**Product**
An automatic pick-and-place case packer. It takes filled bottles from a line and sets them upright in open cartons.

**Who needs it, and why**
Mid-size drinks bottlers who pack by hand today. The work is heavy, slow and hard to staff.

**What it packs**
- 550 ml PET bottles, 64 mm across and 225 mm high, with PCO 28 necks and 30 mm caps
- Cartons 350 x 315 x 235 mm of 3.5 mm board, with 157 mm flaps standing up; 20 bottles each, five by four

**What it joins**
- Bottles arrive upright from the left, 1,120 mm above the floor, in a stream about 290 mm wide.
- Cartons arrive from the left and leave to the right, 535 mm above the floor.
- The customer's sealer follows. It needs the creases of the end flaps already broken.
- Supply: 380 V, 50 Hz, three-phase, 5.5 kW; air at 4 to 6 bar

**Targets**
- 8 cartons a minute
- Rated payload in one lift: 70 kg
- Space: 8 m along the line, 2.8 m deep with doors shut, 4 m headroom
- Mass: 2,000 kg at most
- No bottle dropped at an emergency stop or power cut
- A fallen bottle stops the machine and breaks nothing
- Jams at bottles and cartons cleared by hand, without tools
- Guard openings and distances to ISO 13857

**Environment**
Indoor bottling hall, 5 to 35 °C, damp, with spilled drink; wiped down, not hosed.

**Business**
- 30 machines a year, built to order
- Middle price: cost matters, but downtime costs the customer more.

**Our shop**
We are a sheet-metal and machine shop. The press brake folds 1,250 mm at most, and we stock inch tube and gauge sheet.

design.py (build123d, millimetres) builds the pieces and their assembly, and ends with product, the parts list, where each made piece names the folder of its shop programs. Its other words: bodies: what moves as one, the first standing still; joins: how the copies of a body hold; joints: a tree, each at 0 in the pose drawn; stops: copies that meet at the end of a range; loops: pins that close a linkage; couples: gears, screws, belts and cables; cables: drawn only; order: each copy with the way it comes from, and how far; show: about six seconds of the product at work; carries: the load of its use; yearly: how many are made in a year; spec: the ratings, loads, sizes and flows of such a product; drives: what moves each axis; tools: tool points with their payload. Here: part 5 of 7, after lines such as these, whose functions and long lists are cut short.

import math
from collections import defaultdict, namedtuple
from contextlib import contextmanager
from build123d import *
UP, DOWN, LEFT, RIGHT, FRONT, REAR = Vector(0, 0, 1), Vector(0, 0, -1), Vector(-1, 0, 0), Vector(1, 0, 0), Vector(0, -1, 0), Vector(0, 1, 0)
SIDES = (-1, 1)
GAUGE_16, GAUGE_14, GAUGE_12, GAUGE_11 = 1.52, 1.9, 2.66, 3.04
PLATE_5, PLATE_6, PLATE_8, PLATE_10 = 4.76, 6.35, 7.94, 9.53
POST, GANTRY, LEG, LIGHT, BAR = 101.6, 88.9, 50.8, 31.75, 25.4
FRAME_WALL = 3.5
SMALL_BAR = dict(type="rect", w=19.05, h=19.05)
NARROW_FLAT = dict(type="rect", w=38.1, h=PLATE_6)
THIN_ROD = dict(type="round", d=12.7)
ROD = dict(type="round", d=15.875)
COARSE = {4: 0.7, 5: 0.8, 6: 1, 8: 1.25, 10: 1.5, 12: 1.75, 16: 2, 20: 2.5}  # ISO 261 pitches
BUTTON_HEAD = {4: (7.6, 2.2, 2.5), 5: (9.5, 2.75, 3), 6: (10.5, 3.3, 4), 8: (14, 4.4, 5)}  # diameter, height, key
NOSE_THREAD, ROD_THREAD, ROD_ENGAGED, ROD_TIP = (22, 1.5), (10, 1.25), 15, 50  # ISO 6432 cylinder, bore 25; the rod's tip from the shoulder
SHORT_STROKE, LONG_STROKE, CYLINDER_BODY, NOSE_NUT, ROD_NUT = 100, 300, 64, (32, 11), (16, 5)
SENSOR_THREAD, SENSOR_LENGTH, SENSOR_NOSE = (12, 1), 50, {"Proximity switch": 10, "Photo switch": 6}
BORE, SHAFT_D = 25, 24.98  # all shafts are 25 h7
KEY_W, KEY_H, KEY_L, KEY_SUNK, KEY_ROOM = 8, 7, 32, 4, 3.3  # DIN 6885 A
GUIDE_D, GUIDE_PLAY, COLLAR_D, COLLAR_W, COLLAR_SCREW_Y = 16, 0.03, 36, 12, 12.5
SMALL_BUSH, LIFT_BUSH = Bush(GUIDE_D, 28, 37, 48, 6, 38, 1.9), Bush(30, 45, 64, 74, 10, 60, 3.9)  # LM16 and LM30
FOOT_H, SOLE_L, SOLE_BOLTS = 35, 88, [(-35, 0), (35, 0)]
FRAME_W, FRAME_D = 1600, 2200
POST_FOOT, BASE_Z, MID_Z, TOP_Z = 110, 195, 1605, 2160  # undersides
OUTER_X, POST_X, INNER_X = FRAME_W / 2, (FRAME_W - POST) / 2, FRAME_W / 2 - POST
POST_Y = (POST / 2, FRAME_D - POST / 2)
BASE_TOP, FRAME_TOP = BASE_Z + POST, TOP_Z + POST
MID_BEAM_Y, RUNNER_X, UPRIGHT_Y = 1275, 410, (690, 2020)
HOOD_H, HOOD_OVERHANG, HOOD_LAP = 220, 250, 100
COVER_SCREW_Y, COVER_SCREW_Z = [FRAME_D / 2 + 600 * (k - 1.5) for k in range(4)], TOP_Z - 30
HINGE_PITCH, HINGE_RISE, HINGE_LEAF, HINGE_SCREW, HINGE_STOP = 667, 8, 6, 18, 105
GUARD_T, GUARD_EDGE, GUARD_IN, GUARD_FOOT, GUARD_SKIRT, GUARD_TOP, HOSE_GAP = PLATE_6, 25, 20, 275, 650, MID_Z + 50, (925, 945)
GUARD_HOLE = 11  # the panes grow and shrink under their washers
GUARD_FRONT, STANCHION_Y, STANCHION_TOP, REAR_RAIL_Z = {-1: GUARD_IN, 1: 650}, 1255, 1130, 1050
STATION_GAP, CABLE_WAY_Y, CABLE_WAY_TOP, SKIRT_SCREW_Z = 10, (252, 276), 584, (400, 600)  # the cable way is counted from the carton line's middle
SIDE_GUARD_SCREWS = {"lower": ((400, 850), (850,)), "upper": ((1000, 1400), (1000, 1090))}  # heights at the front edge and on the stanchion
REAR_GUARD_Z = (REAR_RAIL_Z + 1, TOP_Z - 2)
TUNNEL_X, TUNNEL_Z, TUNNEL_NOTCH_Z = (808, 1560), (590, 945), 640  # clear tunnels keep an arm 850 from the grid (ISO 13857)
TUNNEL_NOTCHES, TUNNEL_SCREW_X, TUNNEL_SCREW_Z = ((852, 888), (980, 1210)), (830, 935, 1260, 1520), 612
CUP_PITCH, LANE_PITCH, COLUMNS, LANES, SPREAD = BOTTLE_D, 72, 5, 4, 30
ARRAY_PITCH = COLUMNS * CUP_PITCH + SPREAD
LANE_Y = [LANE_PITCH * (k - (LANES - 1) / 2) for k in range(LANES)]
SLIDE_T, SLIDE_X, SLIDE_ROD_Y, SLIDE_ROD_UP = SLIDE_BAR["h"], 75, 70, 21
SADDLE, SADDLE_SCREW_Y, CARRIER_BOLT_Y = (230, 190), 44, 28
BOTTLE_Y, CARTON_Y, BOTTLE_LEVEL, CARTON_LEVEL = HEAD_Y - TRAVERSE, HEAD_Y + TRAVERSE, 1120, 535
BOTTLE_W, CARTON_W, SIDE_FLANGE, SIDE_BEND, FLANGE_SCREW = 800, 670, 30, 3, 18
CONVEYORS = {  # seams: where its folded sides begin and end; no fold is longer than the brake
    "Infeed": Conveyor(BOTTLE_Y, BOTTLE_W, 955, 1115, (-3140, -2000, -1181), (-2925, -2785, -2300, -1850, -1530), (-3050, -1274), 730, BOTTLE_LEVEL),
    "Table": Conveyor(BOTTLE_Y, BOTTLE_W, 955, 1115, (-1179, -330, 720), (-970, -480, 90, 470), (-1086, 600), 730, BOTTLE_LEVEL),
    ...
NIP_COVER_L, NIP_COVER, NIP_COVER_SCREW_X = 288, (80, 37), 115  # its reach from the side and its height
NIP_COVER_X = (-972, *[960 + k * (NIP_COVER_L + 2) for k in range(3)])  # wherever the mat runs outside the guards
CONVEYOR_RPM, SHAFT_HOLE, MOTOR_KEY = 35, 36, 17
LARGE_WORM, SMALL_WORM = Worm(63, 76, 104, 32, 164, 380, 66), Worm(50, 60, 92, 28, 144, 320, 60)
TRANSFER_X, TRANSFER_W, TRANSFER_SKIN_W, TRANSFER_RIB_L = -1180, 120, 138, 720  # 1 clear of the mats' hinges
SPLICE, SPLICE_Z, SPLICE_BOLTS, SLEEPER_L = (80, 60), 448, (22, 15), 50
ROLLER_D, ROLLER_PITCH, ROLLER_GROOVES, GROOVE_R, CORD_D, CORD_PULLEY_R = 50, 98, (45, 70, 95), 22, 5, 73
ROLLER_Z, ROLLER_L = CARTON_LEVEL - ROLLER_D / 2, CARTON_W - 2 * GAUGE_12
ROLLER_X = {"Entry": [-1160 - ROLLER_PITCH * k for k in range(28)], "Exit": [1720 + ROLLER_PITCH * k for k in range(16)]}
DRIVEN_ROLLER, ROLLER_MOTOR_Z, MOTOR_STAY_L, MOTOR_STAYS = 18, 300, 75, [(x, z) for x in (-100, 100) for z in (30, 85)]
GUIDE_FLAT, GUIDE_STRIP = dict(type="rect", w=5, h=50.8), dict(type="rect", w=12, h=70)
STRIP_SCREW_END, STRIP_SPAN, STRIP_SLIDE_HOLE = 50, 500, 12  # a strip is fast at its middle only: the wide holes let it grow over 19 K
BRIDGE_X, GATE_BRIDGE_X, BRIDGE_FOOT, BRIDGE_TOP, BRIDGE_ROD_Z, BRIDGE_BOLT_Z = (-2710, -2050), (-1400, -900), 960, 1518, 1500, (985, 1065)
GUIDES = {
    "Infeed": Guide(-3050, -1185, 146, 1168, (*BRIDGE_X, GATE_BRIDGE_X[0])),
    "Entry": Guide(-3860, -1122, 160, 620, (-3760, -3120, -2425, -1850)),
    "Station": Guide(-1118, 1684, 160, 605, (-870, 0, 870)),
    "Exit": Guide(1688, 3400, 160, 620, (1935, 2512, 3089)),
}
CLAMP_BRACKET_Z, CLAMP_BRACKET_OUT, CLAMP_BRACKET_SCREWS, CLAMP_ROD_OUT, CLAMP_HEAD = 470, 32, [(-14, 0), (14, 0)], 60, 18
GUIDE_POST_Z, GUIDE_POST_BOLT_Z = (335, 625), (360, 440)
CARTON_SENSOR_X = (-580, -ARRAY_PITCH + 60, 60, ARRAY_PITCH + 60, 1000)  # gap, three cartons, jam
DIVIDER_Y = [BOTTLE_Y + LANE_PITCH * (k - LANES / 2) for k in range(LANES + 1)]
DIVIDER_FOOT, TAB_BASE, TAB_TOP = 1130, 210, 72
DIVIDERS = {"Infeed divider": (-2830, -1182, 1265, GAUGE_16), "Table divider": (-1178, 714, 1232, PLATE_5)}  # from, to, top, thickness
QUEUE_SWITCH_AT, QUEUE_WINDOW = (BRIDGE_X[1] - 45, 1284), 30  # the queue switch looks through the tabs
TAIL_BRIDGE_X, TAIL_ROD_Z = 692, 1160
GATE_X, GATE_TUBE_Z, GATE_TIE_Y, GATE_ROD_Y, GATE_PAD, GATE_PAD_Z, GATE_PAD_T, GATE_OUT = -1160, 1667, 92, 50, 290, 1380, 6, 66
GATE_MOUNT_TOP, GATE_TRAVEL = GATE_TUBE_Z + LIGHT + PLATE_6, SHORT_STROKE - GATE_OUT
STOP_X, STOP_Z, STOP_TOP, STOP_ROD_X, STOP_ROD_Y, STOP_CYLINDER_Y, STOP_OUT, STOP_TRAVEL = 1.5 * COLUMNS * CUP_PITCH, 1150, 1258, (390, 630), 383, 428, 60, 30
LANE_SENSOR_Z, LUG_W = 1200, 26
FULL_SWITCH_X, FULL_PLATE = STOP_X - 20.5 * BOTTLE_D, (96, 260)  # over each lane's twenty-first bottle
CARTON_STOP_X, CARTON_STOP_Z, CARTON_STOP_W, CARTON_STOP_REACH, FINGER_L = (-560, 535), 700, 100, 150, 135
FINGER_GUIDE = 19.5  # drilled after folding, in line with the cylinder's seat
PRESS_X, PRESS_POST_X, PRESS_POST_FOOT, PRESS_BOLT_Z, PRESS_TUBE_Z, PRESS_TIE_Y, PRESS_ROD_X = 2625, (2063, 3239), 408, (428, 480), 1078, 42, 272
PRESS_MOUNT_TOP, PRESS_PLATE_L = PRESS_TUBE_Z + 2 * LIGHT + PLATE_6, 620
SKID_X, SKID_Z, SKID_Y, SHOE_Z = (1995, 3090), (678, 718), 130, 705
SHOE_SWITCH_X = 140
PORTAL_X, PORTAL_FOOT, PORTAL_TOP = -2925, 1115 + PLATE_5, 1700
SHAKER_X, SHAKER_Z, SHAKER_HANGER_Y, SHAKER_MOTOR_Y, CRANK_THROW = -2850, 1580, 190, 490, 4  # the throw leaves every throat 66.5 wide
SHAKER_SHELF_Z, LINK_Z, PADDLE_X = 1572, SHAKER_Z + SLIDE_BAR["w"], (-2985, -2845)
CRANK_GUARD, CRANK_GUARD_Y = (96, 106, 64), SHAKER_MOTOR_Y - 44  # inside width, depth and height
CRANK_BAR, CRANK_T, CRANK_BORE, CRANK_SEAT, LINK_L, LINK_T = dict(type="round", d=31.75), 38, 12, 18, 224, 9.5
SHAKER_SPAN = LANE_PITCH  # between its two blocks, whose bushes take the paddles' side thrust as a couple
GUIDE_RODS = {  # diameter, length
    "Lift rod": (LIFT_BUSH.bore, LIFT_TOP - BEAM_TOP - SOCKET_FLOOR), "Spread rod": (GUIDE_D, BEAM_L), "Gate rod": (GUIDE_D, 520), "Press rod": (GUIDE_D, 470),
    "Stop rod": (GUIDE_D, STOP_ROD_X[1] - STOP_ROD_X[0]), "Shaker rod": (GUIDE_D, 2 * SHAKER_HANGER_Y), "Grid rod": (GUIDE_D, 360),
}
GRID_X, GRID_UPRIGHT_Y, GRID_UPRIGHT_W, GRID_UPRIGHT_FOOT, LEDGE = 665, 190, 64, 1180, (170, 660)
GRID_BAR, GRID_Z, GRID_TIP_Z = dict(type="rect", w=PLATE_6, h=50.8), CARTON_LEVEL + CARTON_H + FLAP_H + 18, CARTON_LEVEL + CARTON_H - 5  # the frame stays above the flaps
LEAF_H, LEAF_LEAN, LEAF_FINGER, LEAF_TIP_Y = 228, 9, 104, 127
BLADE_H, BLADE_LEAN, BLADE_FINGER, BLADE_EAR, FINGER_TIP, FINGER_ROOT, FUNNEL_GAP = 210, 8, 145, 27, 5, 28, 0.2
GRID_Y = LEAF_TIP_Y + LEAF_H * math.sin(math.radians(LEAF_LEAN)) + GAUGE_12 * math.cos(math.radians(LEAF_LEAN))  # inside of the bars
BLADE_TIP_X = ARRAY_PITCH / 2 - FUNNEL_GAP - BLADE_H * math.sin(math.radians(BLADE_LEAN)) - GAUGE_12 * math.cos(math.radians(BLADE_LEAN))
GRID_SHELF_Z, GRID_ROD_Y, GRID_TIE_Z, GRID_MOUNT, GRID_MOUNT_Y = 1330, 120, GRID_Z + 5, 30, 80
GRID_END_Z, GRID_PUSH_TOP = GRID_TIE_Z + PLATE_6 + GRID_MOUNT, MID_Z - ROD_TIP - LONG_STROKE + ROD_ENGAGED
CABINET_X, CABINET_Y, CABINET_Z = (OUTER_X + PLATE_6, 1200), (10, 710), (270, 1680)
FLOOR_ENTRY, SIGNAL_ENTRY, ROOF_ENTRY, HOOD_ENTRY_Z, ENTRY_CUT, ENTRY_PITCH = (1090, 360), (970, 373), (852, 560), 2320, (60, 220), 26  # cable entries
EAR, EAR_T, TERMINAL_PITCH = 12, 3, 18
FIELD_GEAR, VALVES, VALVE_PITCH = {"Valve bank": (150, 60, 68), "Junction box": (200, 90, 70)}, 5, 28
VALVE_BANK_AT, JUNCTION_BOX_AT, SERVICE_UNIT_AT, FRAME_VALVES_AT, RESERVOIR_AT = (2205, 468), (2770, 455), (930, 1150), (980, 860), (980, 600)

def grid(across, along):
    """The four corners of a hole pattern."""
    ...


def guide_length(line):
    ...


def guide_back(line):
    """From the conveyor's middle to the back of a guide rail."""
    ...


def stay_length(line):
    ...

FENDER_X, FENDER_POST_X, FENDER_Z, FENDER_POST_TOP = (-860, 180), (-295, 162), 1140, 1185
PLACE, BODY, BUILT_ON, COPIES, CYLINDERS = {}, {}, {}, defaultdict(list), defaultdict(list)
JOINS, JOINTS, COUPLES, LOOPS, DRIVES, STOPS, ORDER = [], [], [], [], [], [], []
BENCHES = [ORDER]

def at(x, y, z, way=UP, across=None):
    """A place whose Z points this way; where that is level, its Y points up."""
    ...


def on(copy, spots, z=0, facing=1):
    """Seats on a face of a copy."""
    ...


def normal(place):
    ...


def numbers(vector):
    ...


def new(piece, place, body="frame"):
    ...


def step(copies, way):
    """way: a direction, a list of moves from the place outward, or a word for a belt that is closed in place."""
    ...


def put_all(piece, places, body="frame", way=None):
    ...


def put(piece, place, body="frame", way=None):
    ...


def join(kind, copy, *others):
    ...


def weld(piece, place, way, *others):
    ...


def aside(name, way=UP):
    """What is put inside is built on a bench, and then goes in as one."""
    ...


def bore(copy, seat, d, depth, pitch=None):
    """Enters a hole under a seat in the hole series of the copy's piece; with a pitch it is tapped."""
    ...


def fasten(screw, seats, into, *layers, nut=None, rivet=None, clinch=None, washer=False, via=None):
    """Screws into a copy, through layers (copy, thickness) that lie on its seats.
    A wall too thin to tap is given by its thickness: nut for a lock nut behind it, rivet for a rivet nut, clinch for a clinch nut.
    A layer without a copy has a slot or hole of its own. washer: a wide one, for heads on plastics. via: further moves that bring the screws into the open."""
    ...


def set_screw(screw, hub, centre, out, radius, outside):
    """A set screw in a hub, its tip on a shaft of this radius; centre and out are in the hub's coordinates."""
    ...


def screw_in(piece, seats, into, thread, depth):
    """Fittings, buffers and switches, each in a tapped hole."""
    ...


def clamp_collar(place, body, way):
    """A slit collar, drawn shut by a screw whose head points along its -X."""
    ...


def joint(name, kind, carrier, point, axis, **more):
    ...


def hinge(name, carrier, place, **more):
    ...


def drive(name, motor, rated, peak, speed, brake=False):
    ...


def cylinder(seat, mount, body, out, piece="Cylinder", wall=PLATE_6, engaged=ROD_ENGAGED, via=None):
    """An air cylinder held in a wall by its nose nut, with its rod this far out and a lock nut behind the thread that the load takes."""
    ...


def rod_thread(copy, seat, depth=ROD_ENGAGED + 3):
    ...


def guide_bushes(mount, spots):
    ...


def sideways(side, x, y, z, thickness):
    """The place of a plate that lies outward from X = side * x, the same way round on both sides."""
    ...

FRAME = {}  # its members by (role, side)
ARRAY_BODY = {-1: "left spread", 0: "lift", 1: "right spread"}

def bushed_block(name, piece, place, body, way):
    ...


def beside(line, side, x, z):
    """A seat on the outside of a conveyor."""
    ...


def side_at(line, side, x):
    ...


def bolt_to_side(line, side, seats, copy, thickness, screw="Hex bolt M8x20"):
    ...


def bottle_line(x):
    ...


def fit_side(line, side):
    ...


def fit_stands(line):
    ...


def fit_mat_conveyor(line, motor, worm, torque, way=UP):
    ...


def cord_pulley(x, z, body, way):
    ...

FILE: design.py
def fit_roller_drive():
    x, front = ROLLER_X["Entry"][DRIVEN_ROLLER], CARTON_Y - CARTON_W / 2
    with aside("roller drive unit", DOWN * 100):
        mount = put("Motor plate", at(x, front + MOTOR_STAY_L, ROLLER_MOTOR_Z, REAR))
        shaft = at(x, front + GAUGE_12 + ROLLER_GROOVES[0] - 10, ROLLER_MOTOR_Z, REAR)
        motor = step([new("Roller gearmotor", PLACE[mount] * Pos(0, 0, PLATE_5)), new("Roller gearmotor shaft", shaft, "roller drive")], REAR * 60)
        fasten("Cap screw M8x20", on(motor[0], grid(70, 70), 0, -1), motor[0], (mount, PLATE_5))
        put("Key", shaft * at(0, SHAFT_D / 2 - KEY_SUNK, MOTOR_KEY, REAR, UP), "roller drive")
        pulley = cord_pulley(x, ROLLER_MOTOR_Z, "roller drive", FRONT)
        stays = put_all("Motor stay", on(mount, MOTOR_STAYS, -MOTOR_STAY_L), way=FRONT)
        guard = put("Motor guard", beside("Entry", -1, x, ROLLER_MOTOR_Z + 92))
        for stay in stays:
            fasten("Button screw M8x16", on(stay, [(0, 0)], MOTOR_STAY_L), stay, (mount, PLATE_5))
            fasten("Button screw M8x16", on(stay, [(0, 0)], 0, -1), stay, (guard, PLATE_5))
    bolt_to_side("Entry", -1, on(guard, [(-100, 55), (0, 55), (100, 55)]), guard, PLATE_5)
    hinge("roller drive", "frame", shaft)
    drive("roller drive", motor, 60, 120, CONVEYOR_RPM * 6)
    return pulley


def fit_roller_conveyor(line, driven, way):
    """Round belts pass the drive from roller to roller; the exit takes it from the station's shaft."""
    front, rollers = CARTON_Y - ROLLER_L / 2, []
    with aside(f"{line.lower()} conveyor", way):
        fit_side(line, -1)
        for k, x in enumerate(ROLLER_X[line]):
            place = at(x, front, ROLLER_Z, REAR)
            rollers.append(step([new("Roller spindle", place), new("Roller", place, f"{line.lower()} roller {k + 1}")], UP * 60))
            hinge(BODY[rollers[-1][1]], "frame", at(x, CARTON_Y, ROLLER_Z, REAR))
        fit_side(line, 1)
        for side in SIDES:
            for (spindle, _), x in zip(rollers, ROLLER_X[line]):
                fasten("Button screw M8x16", [beside(line, side, x, ROLLER_Z) * Pos(0, 0, -GAUGE_12)], spindle, (side_at(line, side, x), GAUGE_12))
        fit_stands(line)
        pulley = fit_roller_drive() if line == "Entry" else "Cord pulley-1"
    wheels = [roller for _, roller in rollers]
    runs = [(f"{line} drive belt", pulley, wheels[driven], 0)]
    runs += [("Roller belt", wheels[k], wheels[k + 1], 1 + k % 2) for k in range(driven, len(wheels) - 1)]
    runs += [("Roller belt", wheels[k + 1], wheels[k], 1 + k % 2) for k in reversed(range(driven))]
    for piece, first, second, groove in runs:
        a, b = [Vector(PLACE[wheel].position.X, front + ROLLER_GROOVES[groove], PLACE[wheel].position.Z) for wheel in (first, second)]
        belt = put(piece, at(*a, REAR, b - a), way="wound")
        COUPLES.append({"follows": BODY[second], "drive": BODY[first], "between": [second, first], "belt": belt})


def fit_guide(line, side):
    guide, out = GUIDES[line], side * REAR
    back = CONVEYORS[line].y + side * (guide.half_lane + GUIDE_STRIP["w"])
    sliding = line in ROLLER_X
    brackets = [put("Guide bracket", beside(line, side, x, CLAMP_BRACKET_Z)) for x in guide.stays if sliding]
    for bracket in brackets:
        bolt_to_side(line, side, on(bracket, CLAMP_BRACKET_SCREWS), bracket, 8, "Cap screw M6x20")
    with aside(f"{line.lower()} {'front' if side < 0 else 'rear'} guide", -out * 70 if sliding else UP * 150):
        flat = put(f"{line} guide flat", at(guide.start, back + side * GUIDE_FLAT["w"] / 2, guide.z, RIGHT, out))
        stays = [weld("Sliding stay" if sliding else f"{line} stay", at(x, back + side * GUIDE_FLAT["w"], guide.z, out), out, flat) for x in guide.stays]
        strip = put(f"{line} guide strip", at(guide.start, back - side * GUIDE_STRIP["w"] / 2, guide.z, RIGHT, out), way=-out)
        half = guide_length(line) / 2 - STRIP_SCREW_END
        middle, bays = (guide.start + guide.end) / 2, math.ceil(half / STRIP_SPAN)
        fasten("Button screw M5x16", [at(middle, back, guide.z, out)], strip, (flat, GUIDE_FLAT["w"]))
        seats = [at(middle + end * half * (k + 1) / bays, back, guide.z, out) for end in SIDES for k in range(bays)]
        fasten("Button screw M5x16", seats, strip, (None, GUIDE_FLAT["w"]), washer=True)
        for seat in seats:
            bore(flat, seat * Pos(0, 0, GUIDE_FLAT["w"]), STRIP_SLIDE_HOLE, GUIDE_FLAT["w"])
        if line == "Station" and side > 0:
            for x in CARTON_SENSOR_X:
                bore(strip, at(x, back, guide.z, out), 14, GUIDE_STRIP["w"])
            screw_in("Photo switch", [at(x, back + GUIDE_FLAT["w"], guide.z, out) for x in CARTON_SENSOR_X], flat, SENSOR_THREAD, 8)
    for bracket in brackets:
        tip = at(PLACE[bracket].position.X, PLACE[bracket].position.Y + side * CLAMP_BRACKET_OUT, guide.z + THIN_ROD["d"] / 2)
        bore(bracket, tip * Pos(0, 0, CLAMP_HEAD - THIN_ROD["d"] / 2), 8, 14, COARSE[8])
        put("Star knob", tip)
    return stays


def fit_carton_line():
    fit_mat_conveyor("Station", "Small gearmotor", SMALL_WORM, 65, [UP * 15, FRONT * 80, RIGHT * 2400])
    for side in SIDES:
        for end in SIDES:
            sleeper = FRAME["sleeper", side, end]
            fasten("Cap screw M8x16", [at(side * POST_X, PLACE[sleeper].position.Y, BASE_TOP + BAR)], sleeper, (side_at("Station", end, side * POST_X), GAUGE_12),
                   via=[end * FRONT * 165, UP * 300])
        for x in NIP_COVER_X:
            cover = put("Nip cover", at(x, CARTON_Y + side * CARTON_W / 2, CONVEYORS["Station"].high, UP, side * LEFT))
            bolt_to_side("Station", side, on(cover, [(end * NIP_COVER_SCREW_X, FLANGE_SCREW) for end in SIDES]), cover, GAUGE_14, "Button screw M6x16")
            ORDER[-1]["travel"] = 110  # the nuts come up from below the shaft
    for end, line, driven in ((-1, "Entry", DRIVEN_ROLLER), (1, "Exit", 0)):
        fit_roller_conveyor(line, driven, end * RIGHT)
        x = CONVEYORS["Station"].seams[0 if end < 0 else -1] + end
        for side in SIDES:
            splice = put("Splice plate", beside(line, side, x, SPLICE_Z))
            for section, dx in (("Station", -end), (line, end)):
                bolt_to_side(section, side, [beside(line, side, x + dx * SPLICE_BOLTS[0], SPLICE_Z + dz * SPLICE_BOLTS[1]) for dz in SIDES], splice, PLATE_5)
    for side in SIDES:
        for line in ROLLER_X:
            fit_guide(line, side)
        posts = [flat_post("Guide post", "Station", side, x, GUIDE_POST_Z[0]) for x in GUIDES["Station"].stays]
        for post in posts:
            bolt_post(post, "Station", side, GUIDE_POST_BOLT_Z)
        for post, stay in zip(posts, fit_guide("Station", side)):
            fasten("Cap screw M6x16", on(stay, [(0, 0)], stay_length("Station")), stay, (post, PLATE_6))
    for x, body in zip(CARTON_STOP_X, ("carton hold", "carton stop")):  # the mat runs faster than the entry's rollers, and opens the gaps that the fingers enter
        front = CARTON_Y - CARTON_W / 2
        with aside(f"{body} unit", UP * 60):
            bracket = put("Carton stop bracket", at(x, front, CARTON_STOP_Z))
            seat = at(x, front - PLATE_5, CARTON_STOP_Z, REAR)
            cylinder(seat, bracket, body, 0, wall=PLATE_5)
            bore(bracket, at(x, front + CARTON_STOP_REACH, CARTON_STOP_Z, REAR), FINGER_GUIDE, PLATE_5)
            finger = put("Stop finger", seat * Pos(0, 0, ROD_TIP - ROD_ENGAGED), body, REAR * 140)
            rod_thread(finger, on(finger, [(0, 0)], 0, -1)[0])
        bolt_to_side("Station", -1, [beside("Station", -1, x, z) for z in GUIDE_POST_BOLT_Z], bracket, PLATE_5)
        joint(body, "slide", "frame", seat.position, REAR, range=[0, SHORT_STROKE])


def fit_grid():
    """Two cylinders raise it while cartons pass with their flaps up, and lower it into their mouths.
    It hangs on rubber mounts: each end stays square in its own bushes when the other lags."""
    spots, ends, mounts = [(0, end * GRID_ROD_Y) for end in SIDES], {}, {}
    for side in SIDES:
        x, shelf, ledge = side * GRID_X, FRAME["grid shelf", side], FRAME["ledge", side]
        guide_bushes(shelf, spots)
        bore(shelf, on(shelf, [(0, 0)], PLATE_6)[0], NOSE_NUT[0] + 8, PLATE_6)
        for _, y in spots:
            bore(ledge, at(x, CARTON_Y + y, MID_Z), GUIDE_D + 10, PLATE_10)
        cylinder(at(x, CARTON_Y, MID_Z, DOWN, RIGHT), ledge, "grid", LONG_STROKE, "Long cylinder", PLATE_10, via=side * LEFT * 300)
        push = put("Grid push rod", at(x, CARTON_Y, GRID_END_Z + PLATE_6), "grid", DOWN * 60)
        rod_thread(push, at(x, CARTON_Y, GRID_PUSH_TOP))
        rods = put_all("Grid rod", on(push, spots), "grid", DOWN * 60)
        ends[side] = put("Grid end", at(x, CARTON_Y, GRID_END_Z), "grid", DOWN)
        for rod in (push, *rods):
            fasten("Hex bolt M8x20", on(rod, [(0, 0)], 0, -1), rod, (ends[side], PLATE_6))
    with aside("guide grid", DOWN * 15):
        places = [at(-GRID_X - GRID_UPRIGHT_W / 2, CARTON_Y + end * (GRID_Y + GRID_BAR["w"] / 2), GRID_Z + GRID_BAR["h"] / 2, RIGHT) for end in SIDES]
        front = put("Grid bar", places[0], "grid")
        ties = [weld("Grid tie", at(side * GRID_X, CARTON_Y, GRID_TIE_Z), REAR, front) for side in SIDES]
        blades = [weld("Grid blade", at(index * ARRAY_PITCH + side * BLADE_TIP_X, CARTON_Y, GRID_TIP_Z, side * RIGHT) * Rot(BLADE_LEAN, 0, 0), REAR, front) for index in ARRAY_BODY for side in SIDES]
        rear = weld("Grid bar", places[1], REAR, *ties, *blades)
        for end, bar in zip(SIDES, (front, rear)):
            for index in ARRAY_BODY:
                weld("Grid leaf", at(index * ARRAY_PITCH, CARTON_Y + end * LEAF_TIP_Y, GRID_TIP_Z, end * REAR) * Rot(LEAF_LEAN, 0, 0), UP * 250, bar)
        for side, tie in zip(SIDES, ties):
            mounts[side] = put_all("Grid mount", on(tie, [(0, end * GRID_MOUNT_Y) for end in SIDES], PLATE_6), "grid")
            for mount in mounts[side]:
                fasten("Button screw M8x16", on(mount, [(0, 0)], 0, -1), mount, (tie, PLATE_6))
    for side in SIDES:
        for mount in mounts[side]:
            fasten("Button screw M8x16", on(mount, [(0, 0)], GRID_MOUNT), mount, (ends[side], PLATE_6))
    joint("grid", "slide", "frame", (0, CARTON_Y, GRID_SHELF_Z), UP, range=[0, LONG_STROKE])


def flat_post(piece, line, side, x, foot):
    return put(piece, at(x, CONVEYORS[line].y + side * (CONVEYORS[line].width + PLATE_6) / 2, foot, UP, side * LEFT), way=side * REAR)


def bolt_post(post, line, side, levels):
    bolt_to_side(line, side, [beside(line, side, PLACE[post].position.X, z) for z in levels], post, PLATE_6)


def portal(kind, line, x, foot, z, *ties):
    """A square tube across a conveyor, on two flat posts."""
    conveyor = CONVEYORS[line]
    tube = join("weld", put(f"{kind} cross tube", at(x, conveyor.y - conveyor.width / 2 - 2 * PLATE_6, z + LIGHT / 2, REAR), way=DOWN), *ties)
    return [join("weld", flat_post(f"{kind} post", line, side, x, foot), tube) for side in SIDES]


def plug_tubes(line, xs, z):
    for side in SIDES:
        for x, tube in zip(xs, COPIES["Gate cross tube" if line == "Table" else "Press cross tube"]):
            join("press", put("Tube plug", beside(line, side, x, z + LIGHT / 2) * Pos(0, 0, 2 * PLATE_6)), tube)


def fit_flap_press():
    """The shoe waits at carton height between the long flaps, and breaks the end flaps' creases for the sealer that follows; it lifts to let a jam out.
    Collars on its rods end the stroke. They are drawn set for the lowest carton, and are slid down for a higher one."""
    with aside("press frame", UP * 800):
        mount = put("Press mount", at(PRESS_X, CARTON_Y, PRESS_MOUNT_TOP - PLATE_6))
        ties = [weld("Press tie tube", at(PRESS_POST_X[0] - LIGHT / 2, CARTON_Y + side * PRESS_TIE_Y, PRESS_TUBE_Z + 1.5 * LIGHT, RIGHT), DOWN, mount) for side in SIDES]
        portals = [portal("Press", "Exit", x, PRESS_POST_FOOT, PRESS_TUBE_Z, *ties) for x in PRESS_POST_X]
    for posts in portals:
        for side, post in zip(SIDES, posts):
            bolt_post(post, "Exit", side, PRESS_BOLT_Z)
    plug_tubes("Exit", PRESS_POST_X, PRESS_TUBE_Z)
    spots = [(side * PRESS_ROD_X, 0) for side in SIDES]
    bushes = guide_bushes(mount, spots)
    cylinder(at(PRESS_X, CARTON_Y, PRESS_MOUNT_TOP, DOWN, FRONT), mount, "flap press", LONG_STROKE, "Long cylinder")
    push = put("Press push rod", at(PRESS_X, CARTON_Y, SHOE_Z + GAUGE_11), "flap press", DOWN)
    rod_thread(push, at(PRESS_X, CARTON_Y, PRESS_MOUNT_TOP - ROD_TIP - LONG_STROKE + ROD_ENGAGED))
    with aside("press shoe", DOWN * 15):
        shoe = put("Press shoe", at(PRESS_X, CARTON_Y, SHOE_Z), "flap press")
        for side in SIDES:
            weld("Press skid", at(SKID_X[0], CARTON_Y + side * SKID_Y + GAUGE_11 * (side > 0), SKID_Z[0], FRONT), side * REAR, shoe)
    screw_in("Photo switch", on(shoe, [(side * SHOE_SWITCH_X, 0) for side in SIDES], GAUGE_11), shoe, SENSOR_THREAD, 6)  # it comes down only on an empty conveyor
    for rod in [push, *put_all("Press rod", on(shoe, spots, GAUGE_11), "flap press", UP * 460)]:
        fasten("Hex bolt M8x16", on(rod, [(0, 0)], 0, -1), rod, (shoe, GAUGE_11))
    joint("flap press", "slide", "frame", (PRESS_X, CARTON_Y, PRESS_MOUNT_TOP), UP, range=[0, LONG_STROKE])
    for hand, bush, rod in zip(("left", "right"), bushes, COPIES["Press rod"]):
        body, seat, top = f"{hand} press collar", on(bush, [(0, 0)], SMALL_BUSH.flange_t)[0], on(rod, [(0, 0)], GUIDE_RODS["Press rod"][1])[0]
        collar = clamp_collar(seat * Rot(0, 0, 90), body, UP)
        fasten("Button screw M6x12", [top], rod, washer=True)
        joint(body, "slide", "flap press", seat.position, DOWN, range=[round(seat.position.Z + COLLAR_W - top.position.Z, 1), LONG_STROKE], after={"flap press": LONG_STROKE}, holds_by=[collar, rod])
    STOPS.append({"joint": "flap press", "at": 0, "between": [collar, bush]})
    for piece, (x, z) in (("Valve bank", VALVE_BANK_AT), ("Junction box", JUNCTION_BOX_AT)):
        unit = put(piece, beside("Exit", -1, x, z))
        bolt_to_side("Exit", -1, on(unit, [(side * (FIELD_GEAR[piece][0] + EAR) / 2, 0) for side in SIDES]), unit, EAR_T, "Button screw M4x12")


def fit_lanes(piece, rods, between, outside):
    """Five dividers threaded onto their rods (x, z), with spacers between and outside them."""
    start, _, _, thickness = DIVIDERS[piece]
    with aside(f"{piece.lower()}s", UP * 100):
        shafts = put_all("Bridge rod", [at(x, BOTTLE_Y - BOTTLE_W / 2, z, REAR) for x, z in rods])
        put_all(outside, [PLACE[shaft] for shaft in shafts], way=FRONT * 270)
        for y in DIVIDER_Y:
            put(piece, at(start, y + thickness / 2, DIVIDER_FOOT, FRONT), way=REAR * 570)
            put_all(outside if y == DIVIDER_Y[-1] else between, [at(x, y + thickness / 2, z, REAR) for x, z in rods], way=REAR * 570)
    return shafts


def stay_divider(post, side):
    seat = beside("Table", side, PLACE[post].position.X, GUIDES["Infeed"].z)
    fasten("Cap screw M6x16", [seat], put("Table stay", seat * Rot(180, 0, 0), way=LEFT * 60), (post, PLATE_6))


def fit_bottle_line():
    posts = {}
    with aside("table", [UP * 5, LEFT * 1600]):
        fit_mat_conveyor("Table", "Small gearmotor", SMALL_WORM, 65)
        rods = fit_lanes("Table divider", [(GATE_BRIDGE_X[1], BRIDGE_ROD_Z), (TAIL_BRIDGE_X, TAIL_ROD_Z)], "Table lane spacer", "Table end spacer")
        fit_end_stop()
        for side in SIDES:
            posts[TAIL_BRIDGE_X, side] = flat_post("Tail post", "Table", side, TAIL_BRIDGE_X, BRIDGE_FOOT)
            with aside(f"{'front' if side < 0 else 'rear'} fender", UP * 300):
                fender = put("Fender", at(FENDER_X[0], BOTTLE_Y + side * (BOTTLE_W - ROD["d"]) / 2, FENDER_Z, RIGHT))
                holders = [join("weld", flat_post("Fender post", "Table", side, x, BRIDGE_FOOT), fender) for x in FENDER_POST_X]
            for post in (*holders, posts[TAIL_BRIDGE_X, side]):
                bolt_post(post, "Table", side, BRIDGE_BOLT_Z)
            for post in holders:
                stay_divider(post, side)
    for sole in COPIES["Table sole"]:
        for side, seat in zip(SIDES, on(sole, SOLE_BOLTS, PLATE_6, -1)):
            fasten("Cap screw M8x25", [seat], FRAME["base", -1] if seat.position.X < 0 else FRAME["runner", 1], (sole, PLATE_6), rivet=FRAME_WALL, via=[side * RIGHT * 130])
    with aside("transfer", LEFT * 150):  # its thin skin reaches in under the bottles' feet before either mat falls away
        transfer = put("Transfer plate", at(TRANSFER_X, BOTTLE_Y, CONVEYORS["Table"].high))
        skin = weld("Transfer skin", PLACE[transfer] * Pos(0, 0, GAUGE_11), UP, transfer)
        weld("Transfer rib", PLACE[transfer] * at(0, -TRANSFER_RIB_L / 2, -NARROW_FLAT["w"] / 2, REAR, UP), DOWN, transfer)
    fit_mat_conveyor("Infeed", "Large gearmotor", LARGE_WORM, 105, LEFT * 100)
    for seat in on(transfer, grid(TRANSFER_W - 40, BOTTLE_W - 2 * FLANGE_SCREW)):
        fasten("Button screw M6x16", [seat], side_at(bottle_line(seat.position.X), SIDES[seat.position.Y > BOTTLE_Y], seat.position.X), (transfer, GAUGE_11), (skin, GAUGE_16), nut=GAUGE_12)
    for side in SIDES:
        for x in BRIDGE_X:
            posts[x, side] = flat_post("Bridge post", "Infeed", side, x, BRIDGE_FOOT)
            bolt_post(posts[x, side], "Infeed", side, BRIDGE_BOLT_Z)
    stays = {side: fit_guide("Infeed", side) for side in SIDES}
    rods += fit_lanes("Infeed divider", [(x, BRIDGE_ROD_Z) for x in GUIDES["Infeed"].stays], "Lane spacer", "End spacer")
    with aside("gate frame", UP * 600):
        mount = put("Gate mount", at(GATE_X, BOTTLE_Y, GATE_MOUNT_TOP - PLATE_6))
        ties = [weld("Gate tie tube", at(GATE_BRIDGE_X[0] + LIGHT / 2, BOTTLE_Y + side * GATE_TIE_Y, GATE_TUBE_Z + LIGHT / 2, RIGHT), DOWN, mount) for side in SIDES]
        for x in GATE_BRIDGE_X:
            posts[x, -1], posts[x, 1] = portal("Gate", "Table", x, BRIDGE_FOOT, GATE_TUBE_Z, *ties)
        shelf = weld("Lane switch plate", at(FULL_SWITCH_X + 15 - FULL_PLATE[0] / 2, BOTTLE_Y, GATE_TUBE_Z - GAUGE_11), DOWN, COPIES["Gate cross tube"][1])
    # A lane is full once its switch in the end stop and this one have both stayed on for a second with the mats running
    screw_in("Photo switch", [at(FULL_SWITCH_X, BOTTLE_Y + y, GATE_TUBE_Z) for y in LANE_Y], shelf, SENSOR_THREAD, 6)
    plug_tubes("Table", GATE_BRIDGE_X, GATE_TUBE_Z)
    tab = put("Sensor tab", beside("Infeed", -1, BRIDGE_X[1] - 22, GUIDES["Infeed"].z + 58) * Pos(0, 0, PLATE_6))
    for side in SIDES:
        for x in GATE_BRIDGE_X:
            bolt_post(posts[x, side], bottle_line(x), side, BRIDGE_BOLT_Z)
        stay_divider(posts[GATE_BRIDGE_X[1], side], side)
        for rod in rods:
            x, _, z = numbers(PLACE[rod].position)
            fasten("Cap screw M6x16", [beside("Table", side, x, z)], rod, (posts[x, side], PLATE_6))
        for stay, x in zip(stays[side], GUIDES["Infeed"].stays):
            fasten("Cap screw M6x16", [beside("Infeed", side, x, GUIDES["Infeed"].z)], stay, (posts[x, side], PLATE_6), *[(tab, GAUGE_11)] * ((x, side) == (BRIDGE_X[1], -1)))
    screw_in("Photo switch", [beside("Infeed", -1, *QUEUE_SWITCH_AT) * Pos(0, 0, PLATE_6 + GAUGE_11)], tab, SENSOR_THREAD, 6)
    fit_gate(mount)


def fit_gate(mount):
    """Once both mats have stopped, a rubber pad comes down on the caps over the transfer plate, and holds the queue while the end stop backs off."""
    spots = [(0, side * GATE_ROD_Y) for side in SIDES]
    guide_bushes(mount, spots)
    cylinder(at(GATE_X, BOTTLE_Y, GATE_MOUNT_TOP, DOWN, REAR), mount, "gate", GATE_OUT)
    push = put("Gate push rod", at(GATE_X, BOTTLE_Y, GATE_PAD_Z + PLATE_5), "gate", DOWN)
    rod_thread(push, at(GATE_X, BOTTLE_Y, GATE_MOUNT_TOP - ROD_TIP - GATE_OUT + ROD_ENGAGED))
    with aside("gate pad", FRONT * 600):
        backing = put("Gate plate", at(GATE_X, BOTTLE_Y, GATE_PAD_Z), "gate")
        pad = join("glue", put("Gate pad", at(TRANSFER_X, BOTTLE_Y, GATE_PAD_Z, DOWN), "gate"), backing)
    rods = put_all("Gate rod", on(backing, spots, PLATE_5), "gate", UP * 530)
    for rod in (push, *rods):
        fasten("Button screw M8x16", on(rod, [(0, 0)], 0, -1), rod, (backing, PLATE_5))
        bore(pad, PLACE[rod] * Pos(0, 0, -PLATE_5), 20, GATE_PAD_T)
    yoke = put("Gate yoke", PLACE[push] * Pos(0, 0, GUIDE_RODS["Gate rod"][1]), "gate")
    for rod, seat in zip(rods, on(yoke, spots)):
        fasten("Button screw M8x16", [seat], rod, (yoke, PLATE_5))
    joint("gate", "slide", "frame", (GATE_X, BOTTLE_Y, GATE_MOUNT_TOP), DOWN, range=[-GATE_OUT, GATE_TRAVEL])


def fit_end_stop():
    """A cylinder at each end draws the comb against collars, which set where the pattern stands."""
    spots, shoulder, pistons = [(side * STOP_ROD_Y, 0) for side in SIDES], STOP_ROD_X[0] - PLATE_6, []
    for side in SIDES:
        seat = at(shoulder, BOTTLE_Y + side * STOP_CYLINDER_Y, STOP_Z, RIGHT, REAR)
        pistons += cylinder(seat, FRAME["stop lug", side, -1], "end stop", STOP_OUT, engaged=shoulder + ROD_TIP + STOP_OUT - STOP_X)
    with aside("end stop unit", UP * 130):
        comb = put("End stop", at(STOP_X, BOTTLE_Y, STOP_Z, RIGHT), "end stop")
        weld("Stop spine", at(STOP_X + PLATE_6 + SMALL_BAR["w"] / 2, BOTTLE_Y - STOP_ROD_Y, STOP_TOP - 12, REAR), RIGHT, comb)
        bushes = guide_bushes(comb, spots)
        screw_in("Photo switch", on(comb, [(y, LANE_SENSOR_Z - STOP_Z) for y in LANE_Y], PLATE_6), comb, SENSOR_THREAD, 9)
        rods = put_all("Stop rod", on(comb, spots, STOP_ROD_X[0] - STOP_X), way=RIGHT * 120)
        flange = PLATE_6 + SMALL_BUSH.flange_t
        for end, z, travel in zip(SIDES, (flange - SMALL_BUSH.length - COLLAR_W, flange + STOP_TRAVEL), (0, STOP_TRAVEL)):
            for ring in put_all("Stop collar", on(comb, spots, z), way=end * RIGHT * 120):
                set_screw("Set screw M6x10", ring, (0, 0, COLLAR_W / 2), REAR, (GUIDE_D - GUIDE_PLAY) / 2, COLLAR_D / 2)
            STOPS.append({"joint": "end stop", "at": travel, "between": [bushes[1], ring]})
    BENCHES[-1][-1]["aside"] = {copy: numbers(LEFT * 40) for copy in pistons}
    for side, rod in zip(SIDES, rods):
        for end, x in zip(SIDES, STOP_ROD_X):
            fasten("Button screw M8x16", [at(x, BOTTLE_Y + side * STOP_ROD_Y, STOP_Z, end * RIGHT)], rod, (FRAME["stop lug", side, end], PLATE_6))
        seat = on(comb, [(side * STOP_CYLINDER_Y, 0)], PLATE_6)[0]
        bore(comb, seat, ROD_THREAD[0] + 2, PLATE_6)
        put("Rod nut", seat, "end stop")
    joint("end stop", "slide", "frame", (STOP_X, BOTTLE_Y, STOP_Z), RIGHT, range=[0, STOP_TRAVEL])

def fit_shaker():
    block_y = SHAKER_MOTOR_Y + math.sqrt(LINK_L**2 - CRANK_THROW**2)
    middle = block_y + SHAKER_SPAN / 2
    reach = BOTTLE_W / 2 + LEG - SIDE_FLANGE
    feet, hangers = {}, {}
    with aside("lane shaker", UP * 500):
        with aside("portal"):
            beam = put("Portal beam", at(PORTAL_X, BOTTLE_Y - reach, PORTAL_TOP + LEG / 2, REAR))
            for side in SIDES:
                post = weld("Portal post", at(PORTAL_X, BOTTLE_Y + side * (reach - LEG / 2), PORTAL_FOOT), DOWN, beam)
                feet[side] = weld("Portal foot", at(PORTAL_X, PLACE[post].position.Y, PORTAL_FOOT - PLATE_5, UP, side * RIGHT), DOWN, post)
                hangers[side] = weld("Shaker hanger", at(SHAKER_X, BOTTLE_Y + side * SHAKER_HANGER_Y + PLATE_6 * (side > 0), SHAKER_Z, FRONT), DOWN, beam)
            shelf = weld("Shaker shelf", at(SHAKER_X, SHAKER_MOTOR_Y, SHAKER_SHELF_Z), FRONT * 20, hangers[-1])
        with aside("shaker slide", DOWN * 80):
            rods = put_all("Shaker rod", [at(SHAKER_X + side * SLIDE_ROD_Y, BOTTLE_Y - SHAKER_HANGER_Y, SHAKER_Z + SLIDE_ROD_UP, REAR) for side in SIDES], way=UP)
            sliders = [bushed_block(f"shaker block {k + 1}", "Shaker block", at(SHAKER_X, middle + end * SHAKER_SPAN / 2, SHAKER_Z, FRONT), "paddles", end * REAR * 200) for k, end in enumerate(SIDES)]
            with aside("paddle set", DOWN):
                carrier = put("Paddle plate", at(SHAKER_X - 40, middle, SHAKER_Z - PLATE_5), "paddles")
                for k in (-1, 0, 1):
                    weld("Paddle", at(PADDLE_X[0], middle + k * LANE_PITCH + PLATE_5 / 2, DIVIDER_FOOT, FRONT), DOWN, carrier)
            for slider in sliders:  # tightened while the rods hold both blocks in line
                fasten("Button screw M8x16", [at(SHAKER_X + side * SADDLE_SCREW_Y, PLACE[slider].position.Y, SHAKER_Z, DOWN) for side in SIDES], slider, (carrier, PLATE_5))
        for rod in rods:
            for side in SIDES:
                fasten("Button screw M8x16", on(rod, [(0, 0)], (side + 1) * SHAKER_HANGER_Y, side), rod, (hangers[side], PLATE_6))
        seat = at(SHAKER_X, SHAKER_MOTOR_Y, SHAKER_SHELF_Z, DOWN)
        motor = step([new("Shaker gearmotor", seat), new("Shaker gearmotor shaft", seat, "shaker")], DOWN)
        bore(shelf, seat, 20, PLATE_6)
        fasten("Button screw M6x16", on(shelf, grid(70, 70)), motor[0], (shelf, PLATE_6))
        crank = put("Crank", at(SHAKER_X, SHAKER_MOTOR_Y, LINK_Z - CRANK_T), "shaker")
        bore(crank, on(crank, [(0, 0)], 0, -1)[0], CRANK_BORE, CRANK_SEAT)
        set_screw("Set screw M6x10", crank, (0, 0, CRANK_SEAT / 2), FRONT, CRANK_BORE / 2 - 0.01, CRANK_BAR["d"] / 2)
        pins = at(SHAKER_X + CRANK_THROW, SHAKER_MOTOR_Y, LINK_Z), at(SHAKER_X, block_y, LINK_Z)
        put("Shaker link", at(*((pins[0].position + pins[1].position) / 2 + UP * 0.1), UP, pins[1].position - pins[0].position), "link", FRONT * 300)
        for pin, holder in zip(pins, (crank, sliders[0])):
            screw_in("Shoulder screw", [pin], holder, (6, COARSE[6]), 11)
        with aside("crank cover", UP * 50):
            cover = put("Crank guard", at(SHAKER_X, CRANK_GUARD_Y, SHAKER_SHELF_Z + PLATE_6))
            for side in SIDES:
                weld("Crank guard side", PLACE[cover] * at(side * CRANK_GUARD[0] / 2, (CRANK_GUARD[1] - GAUGE_16) / 2, (CRANK_GUARD[2] + GAUGE_16) / 2, side * RIGHT), side * RIGHT, cover)
        fasten("Button screw M5x10", on(cover, [(side * 20, -11) for side in SIDES]), shelf, (cover, GAUGE_16))
    for side in SIDES:
        seats = [at(PORTAL_X + dx * 42, BOTTLE_Y + side * (BOTTLE_W / 2 - FLANGE_SCREW), CONVEYORS["Infeed"].high) for dx in SIDES]
        bolt_to_side("Infeed", side, seats, feet[side], PLATE_5, "Cap screw M6x16")
    hinge("shaker", "frame", PLACE[crank])
    hinge("link", "shaker", pins[0])
    joint("paddles", "slide", "frame", pins[1].position, REAR)
    LOOPS.append({"between": ["link", "paddles"], "at": numbers(pins[1].position), "axis": numbers(UP)})
    drive("shaker", motor, 5, 8, 540)  # 60 W, 15:1


# ---------------------------------------------------------------- Covers, cabinet and doors
def screw_panes(screw, seats, into, *panes, **fixing):
    """Screws with wide washers, through the wide holes of clear panes."""
    for k, pane in enumerate(panes, 1):
        for seat in seats:
            bore(pane, seat * Pos(0, 0, k * GUARD_T), GUARD_HOLE, GUARD_T)
    fasten(screw, seats, into, (None, len(panes) * GUARD_T), washer=True, **fixing)


def screw_to_frame(panel, member, seats, thickness):
    if thickness == GUARD_T:
        screw_panes("Button screw M6x25", seats, member, panel, rivet=FRAME_WALL)
    else:
        fasten("Button screw M6x16", seats, member, (panel, thickness), rivet=FRAME_WALL)


def fit_covers():
    hood_z = TOP_Z + HOOD_H / 2
    with aside("hood", FRONT * 120):
        front = put("Hood front", at(0, -HOOD_OVERHANG, hood_z, REAR, UP))
        for z, way in ((TOP_Z, DOWN), (TOP_Z + HOOD_H - GAUGE_14, UP)):
            weld("Hood soffit", at(0, (GAUGE_14 - HOOD_OVERHANG) / 2, z), way, front)
    back = put("Hood back", at(0, FRAME_D + GAUGE_14, hood_z, FRONT, UP), way=REAR * 120)
    screw_to_frame(back, FRAME["back"], [at(side * RUNNER_X, FRAME_D, TOP_Z + POST / 2, REAR) for side in SIDES], GAUGE_14)
    for side in SIDES:
        x, out, piece = side * OUTER_X, side * RIGHT, "Left hood side" if side < 0 else "Right hood side"
        with aside(piece.lower(), out):
            strip = put(piece, sideways(side, OUTER_X, FRAME_D / 2, hood_z, GAUGE_14))
        screw_to_frame(strip, FRAME["top", side], [at(x, y, TOP_Z + POST / 2, out) for y in COVER_SCREW_Y], GAUGE_14)
        cover = put("Side cover", sideways(side, OUTER_X, FRAME_D / 2, (GUARD_TOP + TOP_Z) / 2, GAUGE_16), way=[out * 8, UP * 900])
        screw_to_frame(cover, FRAME["mid", side], [at(x, y, GUARD_TOP + GUARD_EDGE, out) for y in COVER_SCREW_Y], GAUGE_16)
        for role, y, hood in (("front", POST_Y[0], front), ("rear", POST_Y[1], back)):
            screw_to_frame(hood, FRAME[role, side], [at(x, y, TOP_Z + POST * share, out) for share in (0.25, 0.75)], GAUGE_14)
            screw_to_frame(cover, FRAME[role, side], [at(x, y, COVER_SCREW_Z, out)], GAUGE_16)
        for upright, y in zip(FRAME["uprights", side], UPRIGHT_Y):
            screw_to_frame(cover, upright, [at(x, y, COVER_SCREW_Z, out)], GAUGE_16)


def fit_guards():
    """Clear panes shut the sides and the rear, but for the ways of bottles and cartons. The top is open: its belts and pinions run above 2.4 m."""
    for side in SIDES:
        x, out, hand, panes = side * OUTER_X, side * RIGHT, "Left" if side < 0 else "Right", {}
        for level, (front_z, stanchion_z) in SIDE_GUARD_SCREWS.items():
            pane = panes[level] = put(f"{hand} {level} guard", sideways(side, OUTER_X, 0, 0, GUARD_T), way=[REAR * 70, out * 30] if side > 0 else [out * 7, UP * 600, out * 30] if level == "upper" else out)
            screw_to_frame(pane, FRAME["stanchion", side], [at(x, STANCHION_Y, z, out) for z in stanchion_z], GUARD_T)
            if side < 0:
                screw_to_frame(pane, FRAME["front", side], [at(x, POST_Y[0], z, out) for z in front_z], GUARD_T)
            else:
                seats = [at(CABINET_X[0], GUARD_FRONT[side] + GUARD_EDGE, z, LEFT) for z in front_z]
                screw_panes("Button screw M6x16", seats, "Cabinet shell-1", pane, clinch=GAUGE_14, via=[FRONT * 525, LEFT * 250, FRONT * 900])
        screw_to_frame(pane, FRAME["rear", side], [at(x, POST_Y[1], z, out) for z in (GUARD_SKIRT + 2 * GUARD_EDGE, *front_z)], GUARD_T)
        screw_to_frame(pane, FRAME["mid", side], [at(x, y, GUARD_TOP - GUARD_EDGE, out) for y in COVER_SCREW_Y if y > GUARD_FRONT[side]], GUARD_T)
        skirt = put("Guard skirt", sideways(side, OUTER_X + GUARD_T, 0, 0, GUARD_T), way=[UP * 35, out * 20, FRONT * 180])
        screw_panes("Button screw M6x35", [at(x, STANCHION_Y, z, out) for z in SKIRT_SCREW_Z], FRAME["stanchion", side], panes["lower"], skirt, rivet=FRAME_WALL)
    low, high = REAR_GUARD_Z
    pane = put("Rear upper guard", at(0, FRAME_D, (low + high) / 2, REAR))
    screw_to_frame(pane, FRAME["rail"], [at(x, FRAME_D, REAR_RAIL_Z + GUARD_EDGE, REAR) for x in (-INNER_X / 3, INNER_X / 3)], GUARD_T)
    for side in SIDES:
        screw_to_frame(pane, FRAME["rear", side], [at(side * POST_X, FRAME_D, z, REAR) for z in (low + 2 * GUARD_EDGE, (low + high) / 2, high - 2 * GUARD_EDGE)], GUARD_T)


def fit_tunnels():
    """Each is cemented from three panes, stands before a side guard's opening, and is screwed to the carton guides."""
    back = guide_back("Station")
    for end in SIDES:
        with aside(f"{'left' if end < 0 else 'right'} tunnel", [UP * 100, end * RIGHT * 100]):
            roof = put("Tunnel roof", at(end * sum(TUNNEL_X) / 2, CARTON_Y, TUNNEL_Z[1]))
            walls = [join("glue", put("Tunnel wall", at(0, CARTON_Y + side * (back + GUARD_T * (side == end)), 0, end * FRONT), way=DOWN), roof) for side in SIDES]
        for k, (side, wall) in enumerate(zip(SIDES, walls)):
            for x in TUNNEL_SCREW_X:
                flat = COPIES[f"{'Entry' if end * x < GUIDES['Entry'].end else 'Station'} guide flat"][k]
                fasten("Button screw M6x12", [at(end * x, CARTON_Y + side * back, TUNNEL_SCREW_Z, side * REAR)], flat, (wall, GUARD_T), washer=True)


def hang(body, knuckles, angle, post, door, screws, bars=None):
    """Hangs a door that stands open by this angle; each knuckle's X points along the shut door. bars: tapped flats behind a post and a door of sheet."""
    for knuckle in knuckles:
        leaves = step([new("Hinge fixed leaf", knuckle), new("Hinge moving leaf", swung(knuckle, angle), body)], normal(swung(knuckle, angle / 2)))
        for k, (side, leaf, part) in enumerate(zip(SIDES, leaves, (post, door))):
            spots = [(side * HINGE_SCREW, end * HINGE_SCREW) for end in SIDES]
            if bars:
                fasten(screws[k], on(leaf, spots, -GAUGE_14), bars[k], (part, GAUGE_14), (leaf, HINGE_LEAF))
            else:
                fasten(screws[k], on(leaf, spots), part, (leaf, HINGE_LEAF), rivet=FRAME_WALL if part == post else None)
    joint(body, "hinge", "frame", (knuckles[1] * Pos(0, 0, HINGE_RISE)).position, -Plane(knuckles[1]).y_dir, range=[-angle, HINGE_STOP - angle])
    STOPS.append({"joint": body, "at": HINGE_STOP - angle, "between": [door, leaves[0]]})


def swung(knuckle, angle):
    return knuckle * Pos(0, 0, HINGE_RISE) * Rot(0, -angle, 0) * Pos(0, 0, -HINGE_RISE)


def panel_part(copies, seat, panel):
    """A switch or lock in a 22.3 hole, with its nut behind."""
    bore(panel, seat, 22.3, GAUGE_14)
    step(copies, normal(seat) * 70)
    put("Panel nut", seat * Location((0, 0, -GAUGE_14), (180, 0, 0)), BODY[panel], normal(seat) * -65)


def cable_entry(seat, wall):
    entry = put("Cable entry", seat)
    fasten("Button screw M4x12", on(entry, [(0, end * (ENTRY_CUT[1] / 2 + 12)) for end in SIDES]), wall, (entry, 8), clinch=GAUGE_14)


EARTHS = {}  # where each earth wire's lug lies


def earth_stud(name, seat, part, **wall):
    """A screw of its own on a spot that is kept bare; the lug lies under its nut or, where it has no loose one, under its head."""
    fasten("Button screw M6x16", [seat], part, **wall)
    EARTHS[name] = (seat * Pos(0, 0, -16 if "nut" in wall else BUTTON_HEAD[6][1])).position
